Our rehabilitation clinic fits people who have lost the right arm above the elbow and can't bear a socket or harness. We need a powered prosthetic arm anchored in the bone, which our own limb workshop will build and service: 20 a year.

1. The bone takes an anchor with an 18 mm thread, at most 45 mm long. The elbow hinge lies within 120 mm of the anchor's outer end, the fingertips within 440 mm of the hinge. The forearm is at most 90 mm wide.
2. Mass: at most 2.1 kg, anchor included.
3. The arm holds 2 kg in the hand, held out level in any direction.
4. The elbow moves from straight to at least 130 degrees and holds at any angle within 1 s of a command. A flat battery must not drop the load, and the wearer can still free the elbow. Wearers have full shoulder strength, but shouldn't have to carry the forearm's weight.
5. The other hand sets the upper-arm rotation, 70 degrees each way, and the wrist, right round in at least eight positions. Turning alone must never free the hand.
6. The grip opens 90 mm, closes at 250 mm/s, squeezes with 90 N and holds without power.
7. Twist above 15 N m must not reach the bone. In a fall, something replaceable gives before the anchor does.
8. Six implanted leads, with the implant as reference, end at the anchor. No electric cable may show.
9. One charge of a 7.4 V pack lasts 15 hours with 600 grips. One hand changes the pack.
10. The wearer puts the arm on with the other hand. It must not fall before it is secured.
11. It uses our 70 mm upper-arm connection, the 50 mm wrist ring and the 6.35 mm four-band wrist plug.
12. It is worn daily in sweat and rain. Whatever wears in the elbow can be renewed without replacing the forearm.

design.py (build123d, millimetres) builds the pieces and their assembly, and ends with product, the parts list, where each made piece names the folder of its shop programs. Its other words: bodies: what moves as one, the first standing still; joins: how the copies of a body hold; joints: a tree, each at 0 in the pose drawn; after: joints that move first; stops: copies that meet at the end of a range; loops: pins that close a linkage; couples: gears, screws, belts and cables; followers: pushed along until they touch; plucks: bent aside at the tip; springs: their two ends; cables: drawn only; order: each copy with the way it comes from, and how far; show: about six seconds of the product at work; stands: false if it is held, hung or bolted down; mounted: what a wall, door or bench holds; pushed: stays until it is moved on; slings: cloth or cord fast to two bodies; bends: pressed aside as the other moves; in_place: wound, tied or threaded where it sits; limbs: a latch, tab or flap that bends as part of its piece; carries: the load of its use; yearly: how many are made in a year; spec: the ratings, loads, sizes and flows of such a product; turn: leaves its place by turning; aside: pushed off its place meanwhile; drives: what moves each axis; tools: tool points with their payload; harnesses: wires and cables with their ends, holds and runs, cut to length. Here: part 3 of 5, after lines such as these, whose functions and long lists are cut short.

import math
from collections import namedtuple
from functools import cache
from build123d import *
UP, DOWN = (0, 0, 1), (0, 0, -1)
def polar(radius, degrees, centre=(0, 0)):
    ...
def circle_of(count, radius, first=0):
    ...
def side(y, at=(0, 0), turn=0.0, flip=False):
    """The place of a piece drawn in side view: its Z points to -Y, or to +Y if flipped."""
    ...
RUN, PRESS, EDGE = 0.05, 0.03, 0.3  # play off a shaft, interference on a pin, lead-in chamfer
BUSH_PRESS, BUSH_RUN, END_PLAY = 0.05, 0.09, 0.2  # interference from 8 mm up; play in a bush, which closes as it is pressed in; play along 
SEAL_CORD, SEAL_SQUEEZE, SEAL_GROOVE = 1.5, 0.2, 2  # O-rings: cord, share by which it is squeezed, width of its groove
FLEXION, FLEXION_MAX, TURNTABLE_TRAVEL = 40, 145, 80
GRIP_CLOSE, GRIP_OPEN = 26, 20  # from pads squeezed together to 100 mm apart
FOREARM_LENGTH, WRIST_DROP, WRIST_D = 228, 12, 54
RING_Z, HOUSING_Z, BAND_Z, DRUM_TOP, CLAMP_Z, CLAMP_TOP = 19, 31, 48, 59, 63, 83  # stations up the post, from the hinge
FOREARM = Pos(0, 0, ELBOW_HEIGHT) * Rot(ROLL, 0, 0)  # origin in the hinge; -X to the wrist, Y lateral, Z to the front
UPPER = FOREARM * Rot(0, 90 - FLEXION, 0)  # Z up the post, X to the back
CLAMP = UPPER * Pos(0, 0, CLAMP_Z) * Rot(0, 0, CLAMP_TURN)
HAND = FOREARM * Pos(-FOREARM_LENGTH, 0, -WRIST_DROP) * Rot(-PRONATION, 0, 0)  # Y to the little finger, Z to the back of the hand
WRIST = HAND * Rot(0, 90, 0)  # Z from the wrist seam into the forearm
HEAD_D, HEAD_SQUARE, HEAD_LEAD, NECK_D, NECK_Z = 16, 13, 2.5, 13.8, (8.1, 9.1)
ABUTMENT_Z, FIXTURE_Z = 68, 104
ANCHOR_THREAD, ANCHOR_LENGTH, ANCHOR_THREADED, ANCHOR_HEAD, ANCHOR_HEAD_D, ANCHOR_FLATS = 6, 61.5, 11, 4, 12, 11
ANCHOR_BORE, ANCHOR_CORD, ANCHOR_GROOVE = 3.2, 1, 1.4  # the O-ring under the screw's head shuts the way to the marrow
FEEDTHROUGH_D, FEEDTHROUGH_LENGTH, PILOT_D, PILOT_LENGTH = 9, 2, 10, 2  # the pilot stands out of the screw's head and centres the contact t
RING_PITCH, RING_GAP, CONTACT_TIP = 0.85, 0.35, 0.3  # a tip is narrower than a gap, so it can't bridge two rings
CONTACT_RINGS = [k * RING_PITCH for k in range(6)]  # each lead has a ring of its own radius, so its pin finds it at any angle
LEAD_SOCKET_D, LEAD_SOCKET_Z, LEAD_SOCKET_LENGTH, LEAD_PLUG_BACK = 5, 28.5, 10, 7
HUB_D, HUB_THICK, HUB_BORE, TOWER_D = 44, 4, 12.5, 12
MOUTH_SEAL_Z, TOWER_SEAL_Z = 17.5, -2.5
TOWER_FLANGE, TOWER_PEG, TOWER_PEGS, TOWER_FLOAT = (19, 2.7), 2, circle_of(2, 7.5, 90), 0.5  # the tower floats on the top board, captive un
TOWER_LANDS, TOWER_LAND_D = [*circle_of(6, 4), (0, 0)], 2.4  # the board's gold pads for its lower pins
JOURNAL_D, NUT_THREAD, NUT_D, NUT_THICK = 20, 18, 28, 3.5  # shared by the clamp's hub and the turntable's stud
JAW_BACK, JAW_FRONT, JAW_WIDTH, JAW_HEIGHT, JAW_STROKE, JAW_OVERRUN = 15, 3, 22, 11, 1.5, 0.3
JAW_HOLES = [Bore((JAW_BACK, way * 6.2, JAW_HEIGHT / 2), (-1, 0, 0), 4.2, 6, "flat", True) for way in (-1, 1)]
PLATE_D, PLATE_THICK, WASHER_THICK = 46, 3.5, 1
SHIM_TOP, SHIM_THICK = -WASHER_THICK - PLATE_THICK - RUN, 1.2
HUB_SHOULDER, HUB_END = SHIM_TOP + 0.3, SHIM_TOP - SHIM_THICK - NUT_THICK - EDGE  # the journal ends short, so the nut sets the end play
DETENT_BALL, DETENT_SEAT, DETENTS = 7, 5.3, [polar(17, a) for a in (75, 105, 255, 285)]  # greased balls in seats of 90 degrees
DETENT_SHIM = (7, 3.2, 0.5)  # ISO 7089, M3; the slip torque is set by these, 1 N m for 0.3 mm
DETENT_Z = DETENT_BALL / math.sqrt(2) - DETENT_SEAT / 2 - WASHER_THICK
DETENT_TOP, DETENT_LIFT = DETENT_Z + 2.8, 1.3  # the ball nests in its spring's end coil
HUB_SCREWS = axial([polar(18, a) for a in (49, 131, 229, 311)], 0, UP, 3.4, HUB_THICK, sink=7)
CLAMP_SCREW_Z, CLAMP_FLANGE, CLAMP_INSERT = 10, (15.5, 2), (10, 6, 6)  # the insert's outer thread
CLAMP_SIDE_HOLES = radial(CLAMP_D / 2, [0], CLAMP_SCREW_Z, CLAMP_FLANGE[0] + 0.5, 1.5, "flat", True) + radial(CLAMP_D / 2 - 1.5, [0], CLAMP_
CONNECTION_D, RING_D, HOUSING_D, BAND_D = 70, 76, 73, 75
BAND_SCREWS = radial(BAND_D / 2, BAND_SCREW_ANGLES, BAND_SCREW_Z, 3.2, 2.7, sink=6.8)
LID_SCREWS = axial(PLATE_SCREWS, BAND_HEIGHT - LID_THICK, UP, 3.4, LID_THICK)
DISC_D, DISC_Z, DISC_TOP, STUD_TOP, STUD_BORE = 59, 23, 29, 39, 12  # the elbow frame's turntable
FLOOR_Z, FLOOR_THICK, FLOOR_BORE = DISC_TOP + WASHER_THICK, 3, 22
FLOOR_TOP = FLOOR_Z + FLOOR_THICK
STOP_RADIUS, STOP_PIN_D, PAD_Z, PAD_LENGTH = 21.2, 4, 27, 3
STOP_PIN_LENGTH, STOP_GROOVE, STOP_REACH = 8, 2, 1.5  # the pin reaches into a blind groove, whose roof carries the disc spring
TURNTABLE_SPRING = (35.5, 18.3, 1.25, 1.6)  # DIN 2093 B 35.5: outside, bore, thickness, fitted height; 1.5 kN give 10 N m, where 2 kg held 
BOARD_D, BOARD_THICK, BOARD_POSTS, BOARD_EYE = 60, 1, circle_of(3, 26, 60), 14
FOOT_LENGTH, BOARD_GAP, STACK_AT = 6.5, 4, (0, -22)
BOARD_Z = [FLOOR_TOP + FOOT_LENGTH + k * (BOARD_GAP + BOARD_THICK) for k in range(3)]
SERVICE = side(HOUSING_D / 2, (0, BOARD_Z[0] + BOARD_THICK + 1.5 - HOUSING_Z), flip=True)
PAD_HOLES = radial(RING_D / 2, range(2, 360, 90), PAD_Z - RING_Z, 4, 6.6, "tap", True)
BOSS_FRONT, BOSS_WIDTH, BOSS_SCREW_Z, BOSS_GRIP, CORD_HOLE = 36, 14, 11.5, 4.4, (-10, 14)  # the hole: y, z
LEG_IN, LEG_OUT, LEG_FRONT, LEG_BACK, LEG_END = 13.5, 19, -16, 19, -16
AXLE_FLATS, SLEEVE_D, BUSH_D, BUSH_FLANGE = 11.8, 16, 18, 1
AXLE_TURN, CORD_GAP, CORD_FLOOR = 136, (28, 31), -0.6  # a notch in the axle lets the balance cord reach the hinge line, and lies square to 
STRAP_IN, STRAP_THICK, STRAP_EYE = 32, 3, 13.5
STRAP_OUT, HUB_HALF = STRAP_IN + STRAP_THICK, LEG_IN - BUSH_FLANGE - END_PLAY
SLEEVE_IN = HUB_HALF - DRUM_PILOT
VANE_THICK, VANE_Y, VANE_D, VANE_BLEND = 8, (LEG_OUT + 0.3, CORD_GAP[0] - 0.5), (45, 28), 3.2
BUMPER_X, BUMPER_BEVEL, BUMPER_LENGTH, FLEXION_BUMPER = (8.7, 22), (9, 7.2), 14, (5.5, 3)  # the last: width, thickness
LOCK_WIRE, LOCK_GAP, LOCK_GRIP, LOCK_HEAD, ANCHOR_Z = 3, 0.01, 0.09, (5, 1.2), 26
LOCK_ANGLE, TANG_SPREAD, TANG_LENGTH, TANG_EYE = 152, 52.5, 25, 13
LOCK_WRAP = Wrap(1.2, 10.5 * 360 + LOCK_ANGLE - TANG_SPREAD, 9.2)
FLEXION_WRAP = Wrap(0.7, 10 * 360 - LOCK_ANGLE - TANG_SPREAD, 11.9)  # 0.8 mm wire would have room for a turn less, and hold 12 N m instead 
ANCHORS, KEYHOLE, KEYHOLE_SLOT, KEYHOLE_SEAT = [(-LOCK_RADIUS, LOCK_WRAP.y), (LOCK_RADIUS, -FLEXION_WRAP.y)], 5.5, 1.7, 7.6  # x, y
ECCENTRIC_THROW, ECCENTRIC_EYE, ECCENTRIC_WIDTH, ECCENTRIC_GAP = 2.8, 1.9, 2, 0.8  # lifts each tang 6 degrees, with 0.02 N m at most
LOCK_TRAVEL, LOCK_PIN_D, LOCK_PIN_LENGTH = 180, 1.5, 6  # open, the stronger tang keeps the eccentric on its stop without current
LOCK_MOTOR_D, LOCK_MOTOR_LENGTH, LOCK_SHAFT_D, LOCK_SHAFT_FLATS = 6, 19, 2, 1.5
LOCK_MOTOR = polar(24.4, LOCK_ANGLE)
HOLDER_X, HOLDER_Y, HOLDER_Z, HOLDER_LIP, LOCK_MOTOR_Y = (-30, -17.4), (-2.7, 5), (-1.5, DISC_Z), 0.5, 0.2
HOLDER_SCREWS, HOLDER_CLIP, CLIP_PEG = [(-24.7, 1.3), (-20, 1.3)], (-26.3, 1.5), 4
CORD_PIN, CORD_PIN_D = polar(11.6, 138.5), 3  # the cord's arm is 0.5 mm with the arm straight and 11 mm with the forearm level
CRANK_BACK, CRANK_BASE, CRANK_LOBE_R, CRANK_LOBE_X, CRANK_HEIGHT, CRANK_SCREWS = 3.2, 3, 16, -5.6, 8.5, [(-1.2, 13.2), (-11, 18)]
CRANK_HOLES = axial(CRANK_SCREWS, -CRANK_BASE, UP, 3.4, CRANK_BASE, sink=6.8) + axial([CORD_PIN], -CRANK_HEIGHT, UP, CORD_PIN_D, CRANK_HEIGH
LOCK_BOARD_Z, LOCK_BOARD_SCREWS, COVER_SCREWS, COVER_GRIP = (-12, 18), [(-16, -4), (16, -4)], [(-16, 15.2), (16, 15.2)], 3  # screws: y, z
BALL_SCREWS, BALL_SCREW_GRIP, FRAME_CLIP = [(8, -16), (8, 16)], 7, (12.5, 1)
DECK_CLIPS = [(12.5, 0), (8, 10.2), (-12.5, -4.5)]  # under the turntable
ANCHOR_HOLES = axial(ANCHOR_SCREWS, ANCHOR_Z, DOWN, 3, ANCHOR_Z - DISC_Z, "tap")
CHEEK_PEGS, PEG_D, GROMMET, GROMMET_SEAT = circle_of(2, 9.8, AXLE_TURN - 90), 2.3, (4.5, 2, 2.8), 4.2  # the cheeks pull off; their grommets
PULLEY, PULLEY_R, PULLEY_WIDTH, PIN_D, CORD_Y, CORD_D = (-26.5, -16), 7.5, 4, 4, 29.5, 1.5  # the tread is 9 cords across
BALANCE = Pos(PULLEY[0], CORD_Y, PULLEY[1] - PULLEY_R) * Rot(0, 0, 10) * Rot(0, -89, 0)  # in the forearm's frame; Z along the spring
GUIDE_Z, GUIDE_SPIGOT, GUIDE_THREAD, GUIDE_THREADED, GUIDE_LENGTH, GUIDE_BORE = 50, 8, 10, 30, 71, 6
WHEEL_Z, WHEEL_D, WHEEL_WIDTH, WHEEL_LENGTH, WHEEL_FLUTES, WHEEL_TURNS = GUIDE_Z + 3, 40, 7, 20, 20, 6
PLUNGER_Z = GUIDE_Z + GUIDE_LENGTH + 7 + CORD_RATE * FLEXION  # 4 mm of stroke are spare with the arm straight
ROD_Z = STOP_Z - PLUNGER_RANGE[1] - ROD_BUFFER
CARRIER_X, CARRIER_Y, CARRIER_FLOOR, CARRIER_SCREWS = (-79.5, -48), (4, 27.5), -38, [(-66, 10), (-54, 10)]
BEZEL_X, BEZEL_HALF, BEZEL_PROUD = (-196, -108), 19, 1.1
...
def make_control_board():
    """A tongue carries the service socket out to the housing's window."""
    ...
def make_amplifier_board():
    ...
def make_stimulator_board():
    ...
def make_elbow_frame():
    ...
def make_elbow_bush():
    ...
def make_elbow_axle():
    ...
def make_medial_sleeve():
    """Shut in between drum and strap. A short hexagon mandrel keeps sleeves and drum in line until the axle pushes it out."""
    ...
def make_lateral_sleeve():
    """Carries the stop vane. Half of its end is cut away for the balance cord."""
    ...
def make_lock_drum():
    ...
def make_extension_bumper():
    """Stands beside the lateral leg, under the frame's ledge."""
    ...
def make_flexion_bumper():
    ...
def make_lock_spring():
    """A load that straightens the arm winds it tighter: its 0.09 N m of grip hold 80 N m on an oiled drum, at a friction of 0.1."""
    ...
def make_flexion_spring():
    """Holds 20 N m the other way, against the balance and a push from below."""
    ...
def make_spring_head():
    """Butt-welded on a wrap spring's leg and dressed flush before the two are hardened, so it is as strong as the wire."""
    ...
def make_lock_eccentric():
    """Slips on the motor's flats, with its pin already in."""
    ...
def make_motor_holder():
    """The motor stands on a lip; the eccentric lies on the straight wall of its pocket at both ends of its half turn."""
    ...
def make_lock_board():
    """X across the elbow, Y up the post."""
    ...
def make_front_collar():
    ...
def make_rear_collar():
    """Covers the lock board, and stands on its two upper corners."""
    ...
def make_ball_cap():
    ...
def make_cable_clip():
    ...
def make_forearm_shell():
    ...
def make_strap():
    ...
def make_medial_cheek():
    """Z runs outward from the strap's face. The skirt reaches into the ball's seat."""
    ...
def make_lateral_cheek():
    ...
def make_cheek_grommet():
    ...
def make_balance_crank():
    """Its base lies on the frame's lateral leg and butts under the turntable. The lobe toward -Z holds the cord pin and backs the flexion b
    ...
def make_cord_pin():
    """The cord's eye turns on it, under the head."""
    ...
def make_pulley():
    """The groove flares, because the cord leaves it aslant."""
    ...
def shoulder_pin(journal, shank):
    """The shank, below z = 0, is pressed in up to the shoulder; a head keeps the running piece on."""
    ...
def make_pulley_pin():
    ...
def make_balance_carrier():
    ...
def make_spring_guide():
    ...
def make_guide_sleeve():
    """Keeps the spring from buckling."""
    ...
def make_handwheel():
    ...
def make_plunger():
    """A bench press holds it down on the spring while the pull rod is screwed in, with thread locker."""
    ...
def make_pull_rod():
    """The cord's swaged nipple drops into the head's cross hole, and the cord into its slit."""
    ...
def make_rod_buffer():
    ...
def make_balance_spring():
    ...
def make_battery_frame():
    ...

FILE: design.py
def pack_room(z):
    return plan((PACK_X[0] + PACK_WALL, PACK_X[1] - 3.4), PACK_HALF - PACK_WALL, 0.5, z)


def round_latch_end():
    """Trims the piece being built to the circle on which the pack swings."""
    rod(2 * (PACK_X[1] - PACK_X[0]) - 0.1, -BEZEL_HALF, BEZEL_HALF, side(0, (PACK_X[0], TOE_Z), 90), Mode.INTERSECT)


def make_battery_case():
    with BuildPart() as case:
        extrude(plan(PACK_X, PACK_HALF, 1.5, PACK_FLOOR), PACK_SEAM - PACK_FLOOR)
        chamfer(case.edges().group_by(Axis.Z)[0], 0.5)
        extrude(pack_room(PACK_FLOOR + PACK_WALL), 30, mode=Mode.SUBTRACT)
        round_latch_end()
        with BuildSketch(Plane.XY.offset(PACK_FLOOR)), Locations((CONTACT_X, 0)):
            Rectangle(CONTACT_SIZE[0] + 0.2, CONTACT_SIZE[1] + 0.2)
        extrude(amount=PACK_WALL, mode=Mode.SUBTRACT)
    return case.part


def make_battery_lid():
    with BuildPart() as room:
        extrude(pack_room(PACK_SEAM), 20)
        add(forearm_body(PACK_WALL - BEZEL_PROUD), mode=Mode.INTERSECT)
    with BuildPart() as lid:
        extrude(plan(PACK_X, PACK_HALF, 1.5, PACK_SEAM), 20)
        add(forearm_body(-BEZEL_PROUD), mode=Mode.INTERSECT)
        add(room.part, mode=Mode.SUBTRACT)
        round_latch_end()
        with BuildSketch(Plane.XZ), Locations((PACK_X[0], TOE_Z)):
            Polygon((0, 0), polar(6, 90 - PACK_TILT), (-1, 6), align=None)
        extrude(amount=PACK_HALF, both=True, mode=Mode.SUBTRACT)
        block((PACK_X[0] - TOE_LENGTH, PACK_X[0] + 0.5), TOE_HALF, (TOE_Z - 2, TOE_Z))
        block((PACK_X[1] - LATCH_NOSE - 0.1, PACK_X[1]), LATCH_NOSE_HALF + 0.5, (LATCH_NOSE_Z - PRINT_GAP, LATCH_NOSE_Z + 3), Mode.SUBTRACT)
    return lid.part


def make_battery_latch():
    """Its wings rest on the frame, and its back meets the frame's slot."""
    face, back = PACK_X[1] + PRINT_GAP, PACK_X[1] + PRINT_GAP + LATCH_BUTTON
    with BuildPart() as latch:
        block((face, back), LATCH_HALF, (LATCH_PIVOT[1], 30))
        add(forearm_body(-BEZEL_PROUD), mode=Mode.INTERSECT)
        block((face + 1.4, face + 2.6), LATCH_HALF - 3, (LATCH_TOP + 6, 30), Mode.SUBTRACT)  # nail groove
        rod(LATCH_BUTTON, -LATCH_HALF, LATCH_HALF, side(0, LATCH_PIVOT))
        block((face + LATCH_SET_BACK, back), LATCH_HALF + LATCH_WING, (LATCH_TOP - 6, LATCH_TOP))
        with BuildSketch(Plane.XZ), Locations((face, LATCH_NOSE_Z)):
            Polygon((0, 0), (0, 3), (-LATCH_NOSE, 0.8), (-LATCH_NOSE, 0), align=None)
        extrude(amount=LATCH_NOSE_HALF, both=True)
        rod(LATCH_SPRING[1] + 0.6, 0, LATCH_BUTTON, LATCH_SEAT, Mode.SUBTRACT)
        rod(LATCH_PIN[0] + PRINT_GAP, -LATCH_HALF, LATCH_HALF, side(0, LATCH_PIVOT), Mode.SUBTRACT)
    return latch.part


def make_eject_spring():
    return coil(*EJECT_SPRING)


def make_latch_spring():
    return coil(*LATCH_SPRING)


# ---- Wrist
def make_wrist_ring():
    """Two grooves key the bond to the forearm; the coned mouth presses the cage's springs in."""
    end, groove = CAGE_LENGTH + 4, WRIST_RING_D - 1.4
    with BuildPart() as ring:
        revolve(half_section(steps(0, (WRIST_D, 1), (WRIST_RING_D, 6), (groove, 9), (WRIST_RING_D, 14), (groove, 17), (WRIST_RING_D, end)),
                             [(CAGE_D + 2.4, 0)] + steps(3, (CAGE_D, CAGE_LENGTH), (28, end))), Axis.Z)
        drill(WRIST_RING_HOLES + BUTTON_HOLE)
    return ring.part


def make_ball_cage():
    with BuildPart() as cage:
        revolve(half_section(steps(0, (CAGE_D - RUN, CAGE_LENGTH)), steps(0, (STEM_D, STEM_LENGTH + 0.5), (PLUG_SEAT, CAGE_LENGTH)), edge=0.5), Axis.Z)
        for (floor, top), (start, end) in CATCH_POCKETS:
            with BuildSketch(Plane(CATCH * Plane.YZ.offset(floor).location)), Locations(((start + end) / 2, 0)):
                SlotOverall(end - start, CATCH_SLOT)
            extrude(amount=top, mode=Mode.SUBTRACT)
        drill(CAGE_BORES + CAGE_HOLES + BAYONET_HOLES + CATCH_HOLES)
    return cage.part


def make_wrist_catch():
    """A rocker on a pin along the forearm, so a pull on the hand can't turn it. At rest its tail lies under the button."""
    def face(radius, angle, width):
        return [polar(way * width / 2, angle + 90, polar(radius, angle)) for way in (1, -1)]

    tooth, tail = face(TOOTH_R, TOOTH_ANGLE, TOOTH_WIDTH), face(CAGE_D / 2 - 0.1, BUTTON_ANGLE, 3.4)
    root = face(STEM_D / 2 + 1, TOOTH_ANGLE, TOOTH_WIDTH)
    inner, outer = (CATCH_PIVOT[0] + way * 2.2 for way in (-1, 1.5))
    with BuildPart() as catch:
        with BuildSketch() as outline:
            Polygon(root[0], *tooth, root[1], (inner, 2), (inner, -1.2), (CATCH_TAIL, -5), (CATCH_TAIL, tail[1][1]), tail[1], tail[0], (outer, 1.5), align=None)
            fillet(outline.vertices(), 0.4)
        extrude(amount=CATCH_THICK)
        drill(CATCH_EYE)
    return catch.part


def make_catch_spring():
    return coil(*CATCH_SPRING)


def make_release_button():
    """Goes into the wrist ring from inside; its flange stops on the forearm shell and on the cage."""
    return turned(steps(0, (CATCH_SLOT - 0.6, BUTTON_STROKE + 0.1), (BUTTON_FLANGE, (WRIST_RING_D - CAGE_D) / 2 + 0.08), (BUTTON_D, BUTTON_LENGTH)), edge=0.2)


def make_wrist_spring():
    return coil(*WRIST_SPRING)


def wrist_race_blank(stock=0.0):
    d, groove = STEM_D - RUN, [BAYONET_ROW + way * (BAYONET_PIN[0] + END_PLAY) / 2 for way in (-1, 1)]
    outside = steps(0, (d + stock, groove[0]), (2 * (BAYONET_R - END_PLAY), groove[1]), (d + stock, RACE_LENGTH - 3 - stock))
    return turned(outside + [(d - 1.9, RACE_LENGTH)], steps(0, (RACE_BORE, RACE_LENGTH)), sharp=groove)


def make_wrist_race():
    """A groove with three gates for the pins, and a toothed ring for the index balls."""
    with BuildPart() as race:
        add(wrist_race_blank())
        for notch in NOTCHES:
            rod(NOTCH_D, NOTCH_FLOOR, RACE_LENGTH, Pos(*notch), Mode.SUBTRACT)
        for gate in GATES:
            extrude(Pos(0, 0, GATE_FLOOR) * lever(*((*p, GATE_WIDTH / 2) for p in gate)), RACE_LENGTH, dir=UP, mode=Mode.SUBTRACT)
    return race.part


def wrist_stem_blank():
    start = -CUFF_LENGTH - LUG_LENGTH
    outside = steps(start, (LUG_D, -CUFF_LENGTH), (CUFF_SEAT_D, -7), (CUFF_SEAT_D - 2, -4), (CUFF_SEAT_D, 0), (RACE_BORE - 0.1, STEM_LENGTH))
    return turned(outside, steps(start, (SOCKET_D - 2, SOCKET_BACK), (SOCKET_D, STEM_LENGTH)), sharp=(-7, -4))


def make_wrist_stem():
    """The hand's base: a spigot for the race, a seat for the cuff and two lugs for the chassis."""
    lugs = (-CUFF_LENGTH - LUG_LENGTH, -CUFF_LENGTH)
    with BuildPart() as stem:
        add(wrist_stem_blank())
        for y in ((-30, CHASSIS_Y[0]), (CHASSIS_Y[0] + LUG_THICK, CHASSIS_Y[1] - LUG_THICK), (CHASSIS_Y[1], 30)):
            block(30, y, lugs, Mode.SUBTRACT)
        drill(LUG_HOLES + STEM_POCKETS)
    return stem.part


# ---- Hand
def chassis_front(gap=0.0):
    return lever((*KNUCKLE, 7.5 + gap), (*GRIP_STOP, 5 + gap), (*THUMB_PIVOT, 5.5 + gap))


def chassis_outline():
    back = -CUFF_LENGTH - 0.2
    with BuildSketch() as outline:
        Polygon((back, -12.5), (back, 12.5), (-30, 17), (KNUCKLE[0], KNUCKLE[1] + 5), GRIP_STOP, (THUMB_PIVOT[0], CHASSIS_FLOOR), (-22, CHASSIS_FLOOR), align=None)
        fillet(outline.vertices().group_by(Axis.X)[-1], 2)
        add(chassis_front())
    return outline.sketch


def make_motor_plate():
    """Its front edge is relieved where the finger spacer swings by."""
    swing = Edge.make_three_point_arc(*(polar(TIE_RADIUS, TIE_ANGLE + share * GRIP_CLOSE, KNUCKLE) for share in (0, 0.5, 1)))
    with BuildPart() as plate:
        with BuildSketch():
            add(chassis_outline())
            SlotArc(swing, SPACER_D + 2 * SPACER_GAP, mode=Mode.SUBTRACT)
        extrude(amount=CHASSIS_THICK)
        drill(CHASSIS_HOLES + MOTOR_HOLES)
    return plate.part


def make_side_plate():
    with BuildPart() as plate:
        extrude(chassis_outline(), CHASSIS_THICK)
        rod(MOTOR_D + 0.5, 0, CHASSIS_THICK, Pos(*MOTOR), Mode.SUBTRACT)
        drill(CHASSIS_HOLES)
    return plate.part

def motor_pinion_blank(teeth_d=FAST_MODULE * (PINION_TEETH + 2), stock=0.0):
    (seat_d, start, shoulder), (journal, _, end) = PINION_SEATS
    return turned(steps(start, (seat_d + stock, shoulder), (7, PINION_FACES[0]), (teeth_d, PINION_FACES[1]), (journal + stock, end)), steps(start, (MOTOR_FLATS, end)), sharp=PINION_FACES)


def make_motor_pinion():
    with BuildPart() as pinion:
        add(motor_pinion_blank(7.5))
        extrude(Pos(0, 0, PINION_FACES[0]) * gear_outline(FAST_MODULE, PINION_TEETH), PINION_FACES[1] - PINION_FACES[0], dir=UP)
        extrude(flatted(MOTOR_SHAFT, MOTOR_FLATS + 0.02), BRIDGE_TOP, both=True, mode=Mode.SUBTRACT)
    return pinion.part


def make_pinion_bridge():
    """The pinion's outer bearing. Its spigots find the motor plate, and two of the gearbox's screws hold it."""
    with BuildPart() as bridge:
        extrude(Pos(0, 0, BRIDGE_Z) * lever((*BRIDGE_FEET[0], BRIDGE_FOOT / 2), (0, 0, 4.6), (*BRIDGE_FEET[1], BRIDGE_FOOT / 2)), BRIDGE_THICK, dir=UP)
        for foot in BRIDGE_FEET:
            rod(BRIDGE_FOOT, 0, BRIDGE_Z, Pos(*foot))
            rod(BRIDGE_SPIGOT[0] - 0.03, -BRIDGE_SPIGOT[1], 0, Pos(*foot))
            block((foot[0], 2 * foot[0]), BRIDGE_FOOT, (BRIDGE_Z, BRIDGE_TOP), Mode.SUBTRACT)
        drill(BRIDGE_HOLES)
    return bridge.part


def clutch_cone(length, stock=0.0):
    """Corners of the clutch's cone, from the wheel's inner face."""
    return [(CLUTCH_CONE[0] + stock - 2 * z * math.tan(math.radians(CLUTCH_TAPER)), z) for z in (0, length)]


def make_clutch_wheel():
    with BuildPart() as wheel:
        extrude(gear_outline(FAST_MODULE, WHEEL_TEETH), GEAR_WIDTH, dir=UP)
        revolve(half_section(clutch_cone(GEAR_WIDTH)), Axis.Z, mode=Mode.SUBTRACT)
    return wheel.part


def on_flats(blank):
    """A disc keyed on the layshaft's flats. The plate presses the wheel on the collar's cone, where it slips when the hand is forced open."""
    with BuildPart() as piece:
        add(blank)
        extrude(flatted(BEARING[0], CLUTCH_FLATS + RUN), GEAR_WIDTH, both=True, mode=Mode.SUBTRACT)
    return piece.part


def clutch_collar_blank(stock=0.0):
    return turned(steps(-CLUTCH_BOSS, (8.5, 0)) + clutch_cone(CLUTCH_CONE[1], stock), steps(-CLUTCH_BOSS, (CLUTCH_FLATS, CLUTCH_CONE[1])), edge=0)


def make_clutch_collar():
    return on_flats(clutch_collar_blank())


def make_clutch_plate():
    return on_flats(turned(steps(0, CLUTCH_PLATE), edge=0))


def layshaft_blank(pinion_d=SLOW_MODULE * (LAYSHAFT_TEETH + 2), stock=0.0):
    """Z is the hand's -Y."""
    seat_d, ((start, near), (far, _)) = BEARING_SEAT + stock, LAYSHAFT_SEATS
    return turned(steps(start, (seat_d, near), (8, -SECTOR_WIDTH - 0.2), (pinion_d, 0.2), (8, far), (seat_d, FLATS_START), (BEARING[0] - RUN, FLATS_END), (CLUTCH_THREAD, LAYSHAFT_END)),
                  sharp=(-SECTOR_WIDTH - 0.2, 0.2))


def make_layshaft():
    with BuildPart() as shaft:
        add(layshaft_blank(9))
        extrude(Pos(0, 0, 0.2) * gear_outline(SLOW_MODULE, LAYSHAFT_TEETH), SECTOR_WIDTH + 0.4, dir=DOWN)
        for way in (1, -1):
            block(5, (way * (CLUTCH_FLATS / 2 + 0.005), way * 5), (FLATS_START, LAYSHAFT_END), Mode.SUBTRACT)
    return shaft.part


def sector_outline(teeth):
    """The sector's hub and tail, joined to a fan of teeth or of plain rim."""
    with BuildSketch() as outline:
        add(teeth)
        add(lever((0, 0, SECTOR_HUB), (*SECTOR_HOLES[2].at[:2], SPACER_D / 2)))
        add(lever((0, 0, SECTOR_HUB), (*SECTOR_HOLES[1].at[:2], 5)))
        add(lever((0, 0, SECTOR_HUB), (*polar(21, -25), 2)))
        add(lever((*SECTOR_HOLES[1].at[:2], 5), (*polar(23, 21), 2)))
        middle, slack = GRIP_STOP_ANGLE - SLOW_ANGLE, math.degrees(END_PLAY / GRIP_STOP_RADIUS)
        horn = (*polar(GRIP_STOP_RADIUS, middle - GRIP_CLOSE - 18), 3.5)  # ends the closing stroke
        add(lever((0, 0, SECTOR_HUB), horn))
        add(lever((*SECTOR_HOLES[2].at[:2], SPACER_D / 2), horn))
        notch = Edge.make_three_point_arc(*(polar(GRIP_STOP_RADIUS, middle + a) for a in (slack - GRIP_CLOSE, 0, GRIP_OPEN - slack)))
        SlotArc(notch, GRIP_STOP_D + 2 * END_PLAY, mode=Mode.SUBTRACT)
        fillet(outline.vertices().sort_by_distance((*polar(SECTOR_HUB + 2, middle), 0))[0], 3)
    return outline.sketch


def finger_sector_blank():
    first, last = ((k + way * 0.3) * 360 / SECTOR_TEETH for k, way in zip(SECTOR_SPAN, (-1, 1)))
    root, tip = (SLOW_MODULE * (SECTOR_TEETH / 2 + k) for k in (-1.25, 1))
    with BuildSketch() as fan:
        add(gear_outline(SLOW_MODULE, SECTOR_TEETH, SECTOR_SPAN))
        with BuildLine():
            ThreePointArc(polar(tip, first), (tip, 0), polar(tip, last))
            Polyline(polar(tip, last), polar(root, last), polar(root, first), polar(tip, first))
        make_face()
    with BuildPart() as blank:
        extrude(sector_outline(fan.sketch), SECTOR_WIDTH, dir=UP)
    return blank.part


def make_finger_sector():
    with BuildPart() as sector:
        extrude(sector_outline(gear_outline(SLOW_MODULE, SECTOR_TEETH, SECTOR_SPAN)), SECTOR_WIDTH, dir=UP)
        drill(SECTOR_HOLES + SECTOR_SCREW)
    return sector.part


def digit(spine, holes):
    with BuildPart() as piece:
        with BuildSketch():
            add(lever(*spine))
            add(lever(spine[0], (*holes[1].at[:2], 4.5)))
        extrude(amount=DIGIT_THICK)
        drill(holes)
    return piece.part


def make_finger():
    return digit(FINGER_SPINE, FINGER_HOLES)


def make_thumb():
    return digit(THUMB_SPINE, THUMB_HOLES)


def tip(y, pivot, spine):
    """The end of a digit in the hand's frame, with Z pointing back along it."""
    (x0, z0, _), (x1, z1, _) = spine[-2:]
    return side(y - DIGIT_THICK / 2, pivot) * Plane((x1, z1, 0), x_dir=UP, z_dir=(x0 - x1, z0 - z1, 0)).location


def digit_socket(y, pivot, spine):
    """Cuts the room for a finger or the thumb in the pad being built."""
    extrude(side(y - DIGIT_THICK / 2, pivot) * lever(*((x, z, r + PAD_GAP) for x, z, r in spine)), DIGIT_THICK / 2 + PAD_GAP, both=True, mode=Mode.SUBTRACT)


def finger_pad(number):
    """Fills one of the glove's fingers. The first two cap a finger and sheathe its flanks and gripping side; the others sit on the ends of the wire."""
    y = DIGITS[0, number][0]
    with BuildPart() as pad:
        add(hand_body(GLOVE_WALL + PAD_GAP))
        block((2 * FINGER_PAD_X, FINGER_PAD_X), (y - 8.5, y + 8.5), (-25, 40), Mode.INTERSECT)
        if number < 2:
            face = (INDEX_Y, MIDDLE_Y)[number]
            digit_socket(face, KNUCKLE, FINGER_SPINE)
            with BuildSketch(Plane(side(face - DIGIT_THICK / 2, KNUCKLE))):
                Polygon(*(eye[:2] for eye in FINGER_SPINE[:-1]), (FINGER_SPINE[-1][0], 15), (0, 15), align=None)
            extrude(amount=DIGIT_THICK / 2 + PAD_GAP, both=True, mode=Mode.SUBTRACT)
        else:
            rod(WIRE_D + 2 * PAD_GAP, -0.5, 30, WIRE_ENDS[number - 2], Mode.SUBTRACT)
    return pad.part


def make_index_pad():
    return finger_pad(0)


def make_middle_pad():
    return finger_pad(1)


def make_ring_pad():
    return finger_pad(2)


def make_little_pad():
    return finger_pad(3)


def make_thumb_pad():
    """Twice as wide as the gap between the two finger pads that it meets."""
    with BuildPart() as pad:
        add(hand_body(GLOVE_WALL + THUMB_PAD_GAP))
        rod(30, -15, THUMB_PAD_LENGTH, tip(THUMB_Y, THUMB_PIVOT, THUMB_SPINE), Mode.INTERSECT)
        digit_socket(THUMB_Y, THUMB_PIVOT, THUMB_SPINE)
    return pad.part


def inner_hand_blank():
    with BuildPart() as blank:
        add(hand_body(GLOVE_WALL + PAD_GAP))
        block((FINGER_PAD_X, PALM_END), 50, (-15, 50), Mode.INTERSECT)
        block((FINGER_PAD_X, PALM_END), (-50, LITTLE_Y), (-50, PALM_TOP), Mode.SUBTRACT)
    return blank.part


def make_inner_hand():
    """Fills the glove between the palm shells and the pads. It is pulled over the fingers before the pads go on, and rides with them."""
    with BuildPart() as inner:
        add(inner_hand_blank())
        for y in (INDEX_Y, MIDDLE_Y):
            block((FINGER_PAD_X, PALM_END), (y - DIGIT_THICK, y), KNUCKLE_ROOM[1], Mode.SUBTRACT)
            block((FINGER_PAD_X, KNUCKLE_COVER), (y - DIGIT_THICK, y), (KNUCKLE[1], 50), Mode.SUBTRACT)
        with BuildSketch(Plane.XZ.offset(-MIDDLE_Y)):
            tie = polar(TIE_RADIUS, TIE_ANGLE, KNUCKLE)
            SlotCenterPoint((PALM_END, tie[1]), tie, SPACER_D)
        extrude(amount=MIDDLE_Y - TIE_ROOM_Y, mode=Mode.SUBTRACT)
        block((KNUCKLE_ROOM[0], PALM_END), (MIDDLE_Y, MIDDLE_Y + SECTOR_WIDTH + 0.5), (4, 50), Mode.SUBTRACT)
        with BuildSketch(Plane.XZ.offset(-INDEX_Y)):  # slanted, so that the chassis presses in only near the end of the grip
            Polygon((PALM_END, PALM_TOP), (PALM_END, 35), (PALM_END - 6, 35), (PALM_END - 3.5, 21), (PALM_END - 8.5, 8), (PALM_END - 4, PALM_TOP), align=None)
        extrude(amount=INDEX_Y - WIRE_Y - WIRE_D / 2, mode=Mode.SUBTRACT)
        for y, z in WIRE_SLITS:
            block((FINGER_PAD_X, PALM_END), (y - WIRE_D / 2, y + WIRE_D / 2), z, Mode.SUBTRACT)
    return inner.part


@cache
def palm_room():
    with BuildPart() as heel:
        add(hand_body(GLOVE_WALL + PAD_GAP + HEEL_WALL))
        block((PALM_EDGE[2][0], HEEL_X), 50, (PALM_EDGE[-1][1], PALM_TOP), Mode.INTERSECT)
    with BuildPart() as room:
        add(hand_body(GLOVE_WALL + PAD_GAP + PALM_WALL))
        block((-200, HEEL_X), 50, (-80, PALM_TOP), Mode.SUBTRACT)
    return room.part, heel.part


def palm_half(way):
    """Stands on one chassis plate by two posts and a rib."""
    posts, plate = [side(CHASSIS_OUT[way > 0], p, flip=way > 0) for p in PALM_SCREWS], CHASSIS_Y[way > 0] + way * CHASSIS_THICK / 2
    with BuildPart() as room:
        add(palm_room()[0])
        for post in posts:
            rod(6.4, 0, 40, post, Mode.SUBTRACT)
    with BuildPart() as heel:
        add(palm_room()[1])
        block((PALM_EDGE[2][0], HEEL_X - 2), (plate - 1, plate + 1), 50, Mode.SUBTRACT)
    with BuildPart() as half:
        with BuildSketch(Plane.XZ.offset(-PALM_SEAM_Y - way * PRINT_GAP / 2)):
            Polygon(*PALM_EDGE, (-CUFF_LENGTH - 1, PALM_EDGE[-1][1]), (-CUFF_LENGTH - 1, PALM_EDGE[0][1]), align=None)
        extrude(amount=60, dir=(0, way, 0))
        add(hand_body(GLOVE_WALL + PAD_GAP), mode=Mode.INTERSECT)
        add(room.part, mode=Mode.SUBTRACT)
        add(heel.part, mode=Mode.SUBTRACT)
        extrude(side(plate) * chassis_front(PAD_GAP), CHASSIS_THICK / 2 + PAD_GAP, both=True, mode=Mode.SUBTRACT)
        with BuildSketch(Plane.XZ.offset(-PALM_SEAM_Y)):
            Polygon(*THUMB_SLOT, align=None)
        extrude(amount=DIGIT_THICK / 2 + 0.8, both=True, mode=Mode.SUBTRACT)
        block((FINGER_PAD_X, PALM_END), (LITTLE_Y, 50), 50, Mode.SUBTRACT)
        for post in posts:
            rod(2.4, 0, 40, post, Mode.SUBTRACT)
            rod(4.2, PALM_GRIP, 40, post, Mode.SUBTRACT)
    return half.part


def make_radial_palm_shell():
    return palm_half(-1)


def make_ulnar_palm_shell():
    return palm_half(1)


def make_thumb_link():
    with BuildPart() as link:
        extrude(lever((0, 0, 4.7), (LINK_LENGTH, 0, 4.7)), LINK_THICK, dir=UP)
        drill(LINK_HOLES)
    return link.part


def make_finger_pin():
    """Passes the middle finger and dowels the sector to it."""
    return shoulder_pin(LINK_THICK + 0.4, DIGIT_THICK + 6)


def make_thumb_pin():
    return shoulder_pin(LINK_THICK + 0.4, DIGIT_THICK - 0.2)


def make_finger_spacer():
    return tube(SPACER_D, TIE_THREAD + 0.1, MIDDLE_Y - DIGIT_THICK - INDEX_Y)


def make_finger_axle():
    """The wire of the ring and little fingers passes through its cross hole, under a set screw."""
    with BuildPart() as axle:
        revolve(half_section(steps(0, (PIVOT_D - BUSH_RUN, FINGER_AXLE_Y[1] - FINGER_AXLE_Y[0]))), Axis.Z)
        drill(WIRE_HOLES)
    return axle.part


def make_finger_bush():
    return turned(steps(-CHASSIS_THICK, (8 + BUSH_PRESS, 0), (11, 2 - END_PLAY)), steps(-CHASSIS_THICK, (PIVOT_D, 2 - END_PLAY)), edge=0.2)


def make_thumb_axle():
    """Also holds the plates apart. Z is the hand's -Y."""
    near, far = -CHASSIS_Y[1], -CHASSIS_Y[0]
    return turned(steps(near - CHASSIS_THICK, (TENON_D + PRESS, near), (8, far - DIGIT_THICK - 1), (PIVOT_D - BUSH_RUN, far), (TENON_D + PRESS, far + CHASSIS_THICK)))


def make_grip_stop():
    near, far = -CHASSIS_Y[1], -CHASSIS_Y[0]
    return turned(steps(near - CHASSIS_THICK, (TENON_D + PRESS, near), (GRIP_STOP_D, far), (TENON_D + PRESS, far + CHASSIS_THICK)))


def make_thumb_bush():
    return tube(8 + BUSH_PRESS, PIVOT_D, DIGIT_THICK + 1 - END_PLAY, edge=0.2)


def make_finger_wire():
    with BuildPart() as wire:
        with BuildLine() as path:
            FilletPolyline(*FINGER_WIRE, radius=WIRE_BEND)
        with BuildSketch(Plane(FINGER_WIRE[0], z_dir=Vector(FINGER_WIRE[1]) - Vector(FINGER_WIRE[0]))):
            Circle(WIRE_D / 2)
        sweep(path=path.wire())
    return wire.part


def make_hand_board():
    with BuildPart() as board:
        with BuildSketch():
            with Locations((sum(HAND_BOARD_X) / 2, sum(HAND_BOARD_Y) / 2)):
                RectangleRounded(HAND_BOARD_X[1] - HAND_BOARD_X[0], HAND_BOARD_Y[1] - HAND_BOARD_Y[0], 4)
            with Locations(*HAND_BOARD_SCREWS):
                Circle(2.2 / 2, mode=Mode.SUBTRACT)
        extrude(amount=BOARD_THICK)
    return board.part


def glove_outside():
    """The hand with its pleated web and beaded cuff."""
    skin_faces = hand_body().shell()
    with BuildPart() as hand:
        add(hand_body())
        split(bisect_by=Plane.YZ.offset(-CUFF_LENGTH), keep=Keep.BOTTOM)
        beads = steps(-CUFF_LENGTH - 1, (WRIST_D + 0.6, CUFF_BAND[0]), (WRIST_D - 0.6, CUFF_BAND[1]), (WRIST_D + 0.6, -3.5), (WRIST_D - 0.6, -2.5), (WRIST_D + 0.6, -0.6))
        add(turned(beads, edge=0.2).moved(Rot(0, 90, 0)))
        for x0, z0, x1, z1 in PLEATS:
            spots = [(x0, z0, 1.6), ((x0 + x1) / 2, (z0 + z1) / 2 + 0.5, 0.3), (x1, z1, 1.6)]  # the ends run out under the skin
            crest = [skin_faces.find_intersection_points(Axis((x, -60, z), (0, 1, 0)))[0][0] + Vector(0, sunk, 0) for x, z, sunk in spots]
            path = Edge.make_three_point_arc(*crest)
            add(Solid.sweep(Face(Wire.make_circle(1.3, Plane(crest[0], z_dir=path % 0))), path))
    return hand.part


def glove_inside():
    """The room in the glove, with a bead for the stem's groove."""
    with BuildPart() as room:
        add(hand_body(GLOVE_WALL))
        split(bisect_by=Plane.YZ.offset(-CUFF_LENGTH - 0.5), keep=Keep.BOTTOM)
        add(turned(steps(-CUFF_LENGTH - 0.5, (CUFF_SEAT_D - CUFF_STRETCH, -6.8), (CUFF_SEAT_D - 2 - CUFF_STRETCH, -4.2), (CUFF_SEAT_D - CUFF_STRETCH, 0)), edge=0).moved(Rot(0, 90, 0)))
    return room.part


def make_glove():
    with BuildPart() as glove:
        add(glove_outside())
        add(glove_inside(), mode=Mode.SUBTRACT)
    return glove.part


# ---- Bought parts
CAP_HEADS = {2: (3.8, 1.5), 2.5: (4.5, 2), 3: (5.5, 2.5), 4: (7, 3), 6: (10, 5)}  # ISO 4762: head, key
BUTTON_HEADS = {3: (5.7, 1.65, 2), 4: (7.6, 2.2, 2.5), 5: (9.5, 2.75, 3)}  # ISO 7380: head, height, key


def socket_screw(corners, key, deep):
    with BuildPart() as screw:
        revolve(half_section(corners, edge=0.2, sharp=(0,)), Axis.Z)
        extrude(Pos(0, 0, corners[-1][1]) * hexagon(key), deep, dir=DOWN, mode=Mode.SUBTRACT)
    return screw.part


@cache
def make_cap_screw(d, length):
    return socket_screw(steps(-length, (d, 0), (CAP_HEADS[d][0], d)), CAP_HEADS[d][1], 0.55 * d)


@cache
def make_button_screw(d, length):
    head, high, key = BUTTON_HEADS[d]
    return socket_screw(steps(-length, (d, 0), (head, 0.15 * high)) + [(0.85 * head, 0.55 * high), (0.5 * head, high)], key, 0.6 * high)


@cache
def make_countersunk_screw(d, length):
    return socket_screw([(d, -length), (d, -0.62 * d), (2.24 * d, 0)], 2, 0.5 * d)


@cache
def make_set_screw(d, length):
    return socket_screw(steps(-length, (d, 0)), d / 2, 0.4 * length)


@cache
def make_dowel(d, length):
    return turned(steps(0, (d, length)), edge=0.2)


@cache
def make_ball(d):
    with BuildPart() as ball:
        Sphere(d / 2)
    return ball.part


def make_insert(d, length):
    return turned(steps(-length, (d + 1, 0)), steps(-length, (d, 0)), edge=0)


def make_clamp_insert():
    outside, bore, length = CLAMP_INSERT
    with BuildPart() as insert:
        revolve(half_section(steps(-length, (outside, 0), CLAMP_FLANGE), steps(-length, (bore, CLAMP_FLANGE[1])), sharp=(-length, 0)), Axis.Z)
        block(CLAMP_FLANGE[0], 0.6, (CLAMP_FLANGE[1] - 1, CLAMP_FLANGE[1]), Mode.SUBTRACT)
    return insert.part


def make_clutch_nut():
    with BuildPart() as nut:
        extrude(hexagon(CLUTCH_NUT[0]), CLUTCH_NUT[1])
        Hole(CLUTCH_THREAD / 2)
    return nut.part


def make_disc_spring(outside, bore, thick, high):
    return turned([(outside, 0), (outside, thick)], [(bore, high - thick), (bore, high)], edge=0)


def make_o_ring(bore, cord):
    with BuildPart() as ring:
        Torus((bore + cord) / 2, cord / 2)
    return ring.part


def make_bearing_inner(bore, outside, width, *_):
    return tube(bore + 0.3 * (outside - bore), bore, width, edge=0.15)


def make_bearing_outer(bore, outside, width, flange, flange_width):
    shield, gap = bore + 0.7 * (outside - bore), bore + 0.3 * (outside - bore) + 0.1
    return turned(steps(0, (flange, flange_width), (outside, width)), steps(0, (shield, 0.3), (gap, width - 0.3), (shield, width)), edge=0.1)


def make_grip_motor():
    """Gearbox and motor behind the mounting face."""
    with BuildPart() as motor:
        revolve(half_section(steps(-GEARBOX_LENGTH - MOTOR_LENGTH, (MOTOR_D - 1, -GEARBOX_LENGTH - MOTOR_LENGTH + 3), (MOTOR_D, -GEARBOX_LENGTH), (GEARBOX_D, 0), (GEARBOX_PILOT - 0.03, GEARBOX_NOSE))), Axis.Z)
        rod(MOTOR_SHAFT, -8, GEARBOX_NOSE, mode=Mode.SUBTRACT)
        drill(GEARBOX_HOLES)
    return motor.part


def make_grip_motor_shaft():
    with BuildPart() as shaft:
        rod(MOTOR_SHAFT - RUN, -8, GEARBOX_NOSE + 0.3)
        extrude(flatted(MOTOR_SHAFT - RUN, MOTOR_FLATS - RUN), 11)
    return shaft.part


def make_lock_motor():
    with BuildPart() as motor:
        revolve(half_section(steps(-LOCK_MOTOR_LENGTH, (LOCK_MOTOR_D - 1.5, 1.5 - LOCK_MOTOR_LENGTH), (LOCK_MOTOR_D, 0))), Axis.Z)
        rod(LOCK_SHAFT_D + 0.08, -4, 0, mode=Mode.SUBTRACT)
    return motor.part


def make_lock_motor_shaft():
    with BuildPart() as shaft:
        rod(LOCK_SHAFT_D, -4, ECCENTRIC_GAP)
        extrude(flatted(LOCK_SHAFT_D, LOCK_SHAFT_FLATS), ECCENTRIC_GAP + ECCENTRIC_WIDTH)
    return shaft.part


def make_coaxial_plug():
    """Four bands, parted by insulating rings."""
    bands = [land for z in (3, 6.5, 10) for land in ((PLUG_D, z), (PLUG_D - 0.3, z + 0.8))]
    return turned(steps(-1, *bands, (PLUG_D, STEM_LENGTH + 0.5), (PLUG_SEAT - RUN, CAGE_LENGTH), (16, PLUG_BACK)))


def make_coaxial_socket():
    return turned(steps(SOCKET_BACK, (SOCKET_D - RUN, STEM_LENGTH - 0.5)), [(0, SOCKET_BACK), (0, -1.5), (PLUG_D + RUN, -1.5), (PLUG_D + RUN, STEM_LENGTH - 0.5)])


def make_cuff_band():
    """Draws the glove's cuff into the stem's groove."""
    limits = (CUFF_BAND[0] + 0.25, CUFF_BAND[1] - 0.25)
    with BuildPart() as band:
        rod(WRIST_D + 1, *limits)
        block((WRIST_D / 2 - 1, WRIST_D / 2 + 1.6), 3, limits)
        rod(WRIST_D - 0.8, *limits, mode=Mode.SUBTRACT)
    return band.part


def make_feedthrough():
    """A gold dot and five rings on a ceramic disc. The titanium ferrule makes the implant the reference electrode."""
    with BuildPart() as feedthrough:
        revolve(half_section(steps(-PILOT_LENGTH, (PILOT_D - RUN, 0), (FEEDTHROUGH_D - RUN, FEEDTHROUGH_LENGTH)), edge=0.1), Axis.Z)
        for radius in CONTACT_RINGS:
            with Locations((0, 0, -PILOT_LENGTH)):
                add(tube(2 * radius + RING_PITCH + RING_GAP, 2 * radius + RING_PITCH - RING_GAP, 0.1, edge=0), mode=Mode.SUBTRACT)
    return feedthrough.part


def make_lead_plug():
    """Six bands in line, so that it turns in its socket with the abutment screw. Z starts at the socket's mouth."""
    bands = [land for k in range(6) for land in ((ANCHOR_BORE - RUN, 0.6 + 1.3 * k), (ANCHOR_BORE - 0.3, 1 + 1.3 * k))]
    return turned(steps(-LEAD_PLUG_BACK, *bands, (ANCHOR_BORE - RUN, LEAD_SOCKET_LENGTH - 1.8)), edge=0)


def make_lead_socket():
    floor = LEAD_SOCKET_LENGTH - 1.2
    return turned(steps(0, (LEAD_SOCKET_D - RUN, LEAD_SOCKET_LENGTH)), [(ANCHOR_BORE, 0), (ANCHOR_BORE, floor), (0, floor), (0, LEAD_SOCKET_LENGTH)], edge=0.2)


def make_contact_tower():
    """Its pins are sprung at both ends: one for each of the feedthrough's rings, and a seventh for the contact band in the cup that takes the pilot."""
    high, feet = ABUTMENT_Z - ANCHOR_HEAD - PILOT_LENGTH - BOARD_Z[2] - BOARD_THICK, 0.4
    floor, rim = high - 1, high + PILOT_LENGTH - EDGE
    with BuildPart() as tower:
        revolve(half_section(steps(feet, TOWER_FLANGE, (TOWER_D, rim)), [(0, feet), (0, floor), (PILOT_D, floor), (PILOT_D, rim)], edge=0.4), Axis.Z)
        for k, radius in enumerate(CONTACT_RINGS):
            rod(0.6, floor, high - 0.5, Pos(*polar(radius, 150 * k)))
            rod(CONTACT_TIP, high - 0.5, high, Pos(*polar(radius, 150 * k)))
        for land in TOWER_LANDS:
            rod(0.6, 0, feet, Pos(*land))
        for peg in TOWER_PEGS:
            rod(TOWER_PEG, -BOARD_THICK - 0.5, feet, Pos(*peg))
        for foot in circle_of(4, TOWER_FLANGE[0] / 2 - 2, 45):
            rod(2.5, 0, feet, Pos(*foot))
    return tower.part


@cache
def make_block(length, width, height):
    """A cell pack or connector, standing on z = 0."""
    with BuildPart() as unit:
        block(length / 2, width / 2, (0, height))
        fillet(unit.edges().filter_by(Axis.Z), 0.5)
    return unit.part


# ---- Places
LOCK_BOARD = UPPER * Plane((LEG_BACK, 0, 0), x_dir=(0, 1, 0), z_dir=(1, 0, 0)).location
LOCK_DRIVE = UPPER * side(LOCK_MOTOR_Y, LOCK_MOTOR, LOCK_ANGLE + 180)
LOCK_SPRING, FLEXION_SPRING = UPPER * side(LOCK_WRAP.y), UPPER * Rot(0, 0, 180) * side(FLEXION_WRAP.y)
ABUTMENT, FIXTURE = (CLAMP * Pos(0, 0, z - CLAMP_Z) for z in (ABUTMENT_Z, FIXTURE_Z))
JAWS = CLAMP * Pos(0, 0, HUB_THICK)
GRIP_DRIVE = HAND * side(CHASSIS_Y[0], MOTOR)
SPRING_LINE = FOREARM * BALANCE
BAND = CLAMP * Pos(0, 0, BAND_Z - CLAMP_Z)
PADS = [UPPER * Pos(0, 0, RING_Z) * seat(b, (DISC_D - RING_D) / 2) for b in PAD_HOLES]
CLIPS = [UPPER * side(-LEG_OUT, FRAME_CLIP, 90), FOREARM * side(-STRAP_IN, PULLEY, flip=True),
         *(UPPER * Pos(*p, DISC_Z) * Rot(180, 0, turn) for p, turn in zip(DECK_CLIPS, (0, 0, 90))), UPPER * side(HOLDER_Y[0], HOLDER_CLIP)]
PACK_PIVOT = FOREARM * side(0, (PACK_X[0], TOE_Z))
LATCH_HINGE = FOREARM * side(0, LATCH_PIVOT, flip=True)
BEARINGS = [HAND * side(CLUTCH_Y, LAYSHAFT, flip=True), HAND * side(-LAYSHAFT_START, LAYSHAFT)]
PINION_SEAT = HAND * side(CHASSIS_OUT[0] - PINION_BEARING[4], MOTOR, flip=True)
WRIST_SEATS = [WRIST * Rot(0, 0, a) * Pos(WRIST_BALL_R, 0, INDEX_ROW) * Rot(0, 90, 0) for a in WRIST_BALLS]


if __name__ == "__main__":
    ring_nut, elbow_bush, strap, clip = make_ring_nut(), make_elbow_bush(), make_strap(), make_cable_clip()
    finger, finger_bush = make_finger(), make_finger_bush()
    assembly = Compound(children=[
        FIXTURE * make_fixture(),  # Fixture-1
        FIXTURE * Pos(0, 0, LEAD_SOCKET_Z) * make_lead_socket(),  # Lead socket-1
        ABUTMENT * make_abutment(),  # Abutment-1
        ABUTMENT * Pos(0, 0, ANCHOR_GROOVE / 2) * make_o_ring(ANCHOR_THREAD, ANCHOR_CORD),  # Abutment seal-1
        ABUTMENT * make_abutment_screw(),  # Abutment screw-1
        ABUTMENT * Pos(0, 0, -ANCHOR_HEAD) * make_feedthrough(),  # Feedthrough-1
        FIXTURE * Pos(0, 0, LEAD_SOCKET_Z) * make_lead_plug(),  # Lead plug-1
        CLAMP * make_clamp_body(),  # Clamp body-1

        CLAMP * Pos(0, 0, MOUTH_SEAL_Z) * make_o_ring(HEAD_D, SEAL_CORD),  # Mouth seal-1
        JAWS * make_jaw(),  # Jaw-1
        *[JAWS * seat(b, -b.depth) * make_jaw_spring() for b in JAW_HOLES],  # Jaw spring
        JAWS * Rot(0, 0, 180) * make_back_jaw(),  # Back jaw-1
        CLAMP * seat(CLAMP_SIDE_HOLES[1]) * make_clamp_insert(),  # Clamp insert-1
        CLAMP * Pos(JAW_BACK + 10, 0, CLAMP_SCREW_Z) * Rot(0, 90, 0) * make_cap_screw(6, 10),  # Clamp screw-1
        CLAMP * Pos(0, 0, TOWER_SEAL_Z) * make_o_ring(TOWER_D, SEAL_CORD),  # Tower seal-1
        CLAMP * make_clamp_hub(),  # Clamp hub-1
        *[CLAMP * seat(b, -0.14) * make_countersunk_screw(3, 10) for b in HUB_SCREWS],  # Hub screw
        *[CLAMP * Pos(*p, DETENT_Z) * make_ball(DETENT_BALL) for p in DETENTS],  # Detent ball
        *[CLAMP * Pos(*p, DETENT_TOP) * make_detent_spring() for p in DETENTS],  # Detent spring
        *[CLAMP * Pos(*p, DETENT_TOP + DETENT_SPRING[4]) * tube(*DETENT_SHIM, edge=0) for p in DETENTS],  # Detent shim
        CLAMP * Pos(0, 0, -WASHER_THICK) * make_thrust_washer(),  # Thrust washer-1
        CLAMP * Pos(0, 0, -WASHER_THICK - PLATE_THICK) * make_detent_plate(),  # Detent plate-1
        CLAMP * Pos(0, 0, SHIM_TOP - SHIM_THICK) * tube(25, NUT_THREAD + 0.1, SHIM_THICK, edge=0),  # Hub shim-1
        CLAMP * Pos(0, 0, HUB_END + EDGE) * ring_nut,  # Ring nut-1
        BAND * make_band(),  # Band-1
        *[BAND * seat(b) * make_button_screw(3, 5) for b in LID_SCREWS],  # Plate screw
        *[BAND * seat(b, -0.04) * make_countersunk_screw(3, 6) for b in BAND_SCREWS],  # Band screw
        UPPER * Pos(0, 0, HOUSING_Z) * make_housing(),  # Housing-1
        UPPER * Pos(0, 0, HOUSING_Z) * SERVICE * make_service_bung(),  # Service bung-1
        UPPER * Pos(0, 0, RING_Z) * make_connection_ring(),  # Connection ring-1
        UPPER * Pos(0, 0, BOARD_Z[0]) * make_control_board(),  # Control board-1
        UPPER * Pos(0, 0, BOARD_Z[1]) * make_amplifier_board(),  # Amplifier board-1
        UPPER * Pos(0, 0, BOARD_Z[2]) * make_stimulator_board(),  # Stimulator board-1
        UPPER * Pos(0, 0, BOARD_Z[2] + BOARD_THICK) * make_contact_tower(),  # Contact tower-1
        *[UPPER * Pos(*STACK_AT, z + BOARD_THICK) * make_block(8, 3.4, BOARD_GAP) for z in BOARD_Z[:2]],  # Stack connector
        *[UPPER * Pos(*p, FLOOR_TOP) * tube(5, 2.7, FOOT_LENGTH) for p in BOARD_POSTS],  # Board foot
        *[UPPER * Pos(*p, z + BOARD_THICK) * tube(5, 2.7, BOARD_GAP) for z in BOARD_Z[:2] for p in BOARD_POSTS],  # Board spacer
        *[UPPER * Pos(*p, BOARD_Z[2] + BOARD_THICK) * make_cap_screw(2.5, 20) for p in BOARD_POSTS],  # Stack screw
        UPPER * Pos(0, 0, FLOOR_TOP) * make_turntable_bush(),  # Turntable bush-1
        UPPER * Pos(0, 0, FLOOR_TOP + BUSH_FLANGE) * make_disc_spring(*TURNTABLE_SPRING),  # Turntable spring-1
        UPPER * Pos(0, 0, FLOOR_TOP + BUSH_FLANGE + TURNTABLE_SPRING[3]) * ring_nut,  # Ring nut-2
        UPPER * Pos(0, 0, DISC_TOP) * make_friction_ring(),  # Friction ring-1
        *[place * make_friction_pad() for place in PADS],  # Friction pad
        *[place * Pos(0, 0, PAD_LENGTH + 5) * make_set_screw(4, 5) for place in PADS],  # Friction screw
        UPPER * make_elbow_frame(),  # Elbow frame-1
        UPPER * Pos(STOP_RADIUS, 0, FLOOR_Z + STOP_REACH - STOP_PIN_LENGTH) * make_dowel(STOP_PIN_D, STOP_PIN_LENGTH),  # Stop pin-1
        *[UPPER * side(way * LEG_IN, flip=way > 0) * elbow_bush for way in (-1, 1)],  # Elbow bush
        UPPER * Pos(0, 0, VANE_THICK / 2) * make_extension_bumper(),  # Extension bumper-1
        UPPER * Rot(0, FLEXION_MAX, 0) * Pos(BUMPER_X[0], 0, -VANE_THICK / 2 - FLEXION_BUMPER[1]) * make_flexion_bumper(),  # Flexion bumper-1
        LOCK_SPRING * make_lock_spring(),  # Lock spring-1
        FLEXION_SPRING * make_flexion_spring(),  # Flexion spring-1
        *[UPPER * Pos(*p, ANCHOR_Z) * make_spring_head() for p in ANCHORS],  # Spring head
        *[UPPER * seat(b, LOCK_HEAD[1]) * make_button_screw(3, 4) for b in ANCHOR_HOLES],  # Anchor screw
        UPPER * make_motor_holder(),  # Motor holder-1
        *[UPPER * Pos(*p, DISC_TOP - 2.5) * make_cap_screw(2, 8) for p in HOLDER_SCREWS],  # Holder screw
        LOCK_DRIVE * make_lock_motor(),  # Lock motor-1
        LOCK_DRIVE * make_lock_motor_shaft(),  # Lock motor shaft-1
        LOCK_DRIVE * Pos(0, 0, ECCENTRIC_GAP) * make_lock_eccentric(),  # Lock eccentric-1
        LOCK_DRIVE * Pos(ECCENTRIC_THROW, 0, ECCENTRIC_GAP) * make_dowel(LOCK_PIN_D, LOCK_PIN_LENGTH),  # Eccentric pin-1
        LOCK_BOARD * make_lock_board(),  # Lock board-1
        *[LOCK_BOARD * Pos(*p, BOARD_THICK) * make_cap_screw(2, 5) for p in LOCK_BOARD_SCREWS],  # Board screw
        UPPER * side(LEG_OUT) * make_balance_crank(),  # Balance crank-1
        UPPER * side(LEG_OUT + CRANK_HEIGHT, CORD_PIN, flip=True) * make_cord_pin(),  # Cord pin-1
        *[UPPER * side(LEG_OUT) * seat(b, -0.04) * make_countersunk_screw(3, 8) for b in CRANK_HOLES[:2]],  # Crank screw
        *[place * clip for place in CLIPS],  # Cable clip
        UPPER * make_rear_collar(),  # Rear collar-1
        *[LOCK_BOARD * Pos(*p, BOARD_THICK + COVER_GRIP) * make_cap_screw(2, 8) for p in COVER_SCREWS],  # Cover screw
        UPPER * make_front_collar(),  # Front collar-1
        UPPER * Pos(HOLDER_X[0] - BOSS_GRIP, 0, BOSS_SCREW_Z) * Rot(0, -90, 0) * make_button_screw(3, 8),  # Collar screw-1
        UPPER * make_ball_cap(),  # Ball cap-1
        *[UPPER * Pos(*p, LEG_END - BALL_SCREW_GRIP) * Rot(180, 0, 0) * make_button_screw(3, 12) for p in BALL_SCREWS],  # Cap screw
        FOREARM * side(0, turn=AXLE_TURN) * make_elbow_axle(),  # Elbow axle-1
        FOREARM * side(HUB_HALF, turn=AXLE_TURN) * make_lock_drum(),  # Lock drum-1
        FOREARM * side(-SLEEVE_IN, turn=AXLE_TURN) * make_medial_sleeve(),  # Medial sleeve-1
        FOREARM * side(SLEEVE_IN, turn=AXLE_TURN, flip=True) * make_lateral_sleeve(),  # Lateral sleeve-1
        *[FOREARM * side(y) * strap for y in (-STRAP_IN, STRAP_OUT)],  # Strap
        *[FOREARM * side(way * STRAP_OUT, flip=way > 0) * tube(15, 3.2, 1, edge=0) for way in (-1, 1)],  # Axle washer
        *[FOREARM * side(way * (STRAP_OUT + 1), flip=way > 0) * make_button_screw(3, 5) for way in (-1, 1)],  # Axle screw
        *[FOREARM * side(y - 0.1, p) * make_cheek_grommet() for y in (-STRAP_IN, STRAP_OUT) for p in CHEEK_PEGS],  # Cheek grommet
        FOREARM * side(-STRAP_OUT) * make_medial_cheek(),  # Medial cheek-1
        FOREARM * side(STRAP_OUT) * make_lateral_cheek(),  # Lateral cheek-1
        FOREARM * make_forearm_shell(),  # Forearm shell-1
        FOREARM * side(CORD_Y + PULLEY_WIDTH / 2, PULLEY) * make_pulley(),  # Pulley-1
        FOREARM * side(STRAP_IN, PULLEY) * make_pulley_pin(),  # Pulley pin-1
        FOREARM * make_balance_carrier(),  # Balance carrier-1
        *[FOREARM * Pos(*p, CARRIER_FLOOR) * Rot(180, 0, 0) * make_insert(3, 6) for p in CARRIER_SCREWS],  # Carrier insert
        *[FOREARM * Pos(*p, CARRIER_FLOOR - 4) * Rot(180, 0, 0) * make_button_screw(3, 10) for p in CARRIER_SCREWS],  # Carrier screw
        SPRING_LINE * Pos(0, 0, GUIDE_Z) * make_spring_guide(),  # Spring guide-1
        SPRING_LINE * Pos(0, 0, WHEEL_Z) * make_handwheel(),  # Handwheel-1
        SPRING_LINE * Pos(0, 0, GUIDE_Z + GUIDE_THREADED) * make_guide_sleeve(),  # Guide sleeve-1
        SPRING_LINE * Pos(0, 0, WHEEL_Z + WHEEL_WIDTH) * make_balance_spring(),  # Balance spring-1
        SPRING_LINE * Pos(0, 0, PLUNGER_Z) * make_plunger(),  # Plunger-1
        SPRING_LINE * Pos(0, 0, ROD_Z) * Rot(0, 0, -45) * make_pull_rod(),  # Pull rod-1
        SPRING_LINE * Pos(0, 0, ROD_Z) * make_rod_buffer(),  # Rod buffer-1
        FOREARM * make_battery_frame(),  # Battery frame-1
        FOREARM * Pos(CONTACT_X, 0, PACK_FLOOR - 2.5) * make_block(*CONTACT_SIZE, 2.5),  # Frame contacts-1
        FOREARM * make_battery_latch(),  # Battery latch-1
        FOREARM * LATCH_SEAT * make_latch_spring(),  # Latch spring-1
        *[FOREARM * side(way * (PACK_HALF + PRINT_GAP + TUB_WALL), LATCH_PIVOT, flip=way < 0) * make_dowel(*LATCH_PIN) for way in (-1, 1)],  # Latch pin
        FOREARM * EJECT_SEAT * make_eject_spring(),  # Eject spring-1
        FOREARM * make_battery_case(),  # Battery case-1
        FOREARM * make_battery_lid(),  # Battery lid-1
        FOREARM * Pos(CELLS_X, 0, PACK_FLOOR + PACK_WALL) * make_block(*CELLS),  # Cells-1
        FOREARM * Pos(CONTACT_X, 0, PACK_FLOOR) * make_block(*CONTACT_SIZE, 2),  # Pack contacts-1
        WRIST * make_wrist_ring(),  # Wrist ring-1
        WRIST * make_ball_cage(),  # Ball cage-1
        *[WRIST * seat(b) * make_cap_screw(3, 16) for b in CAGE_HOLES[4:]],  # Cage screw
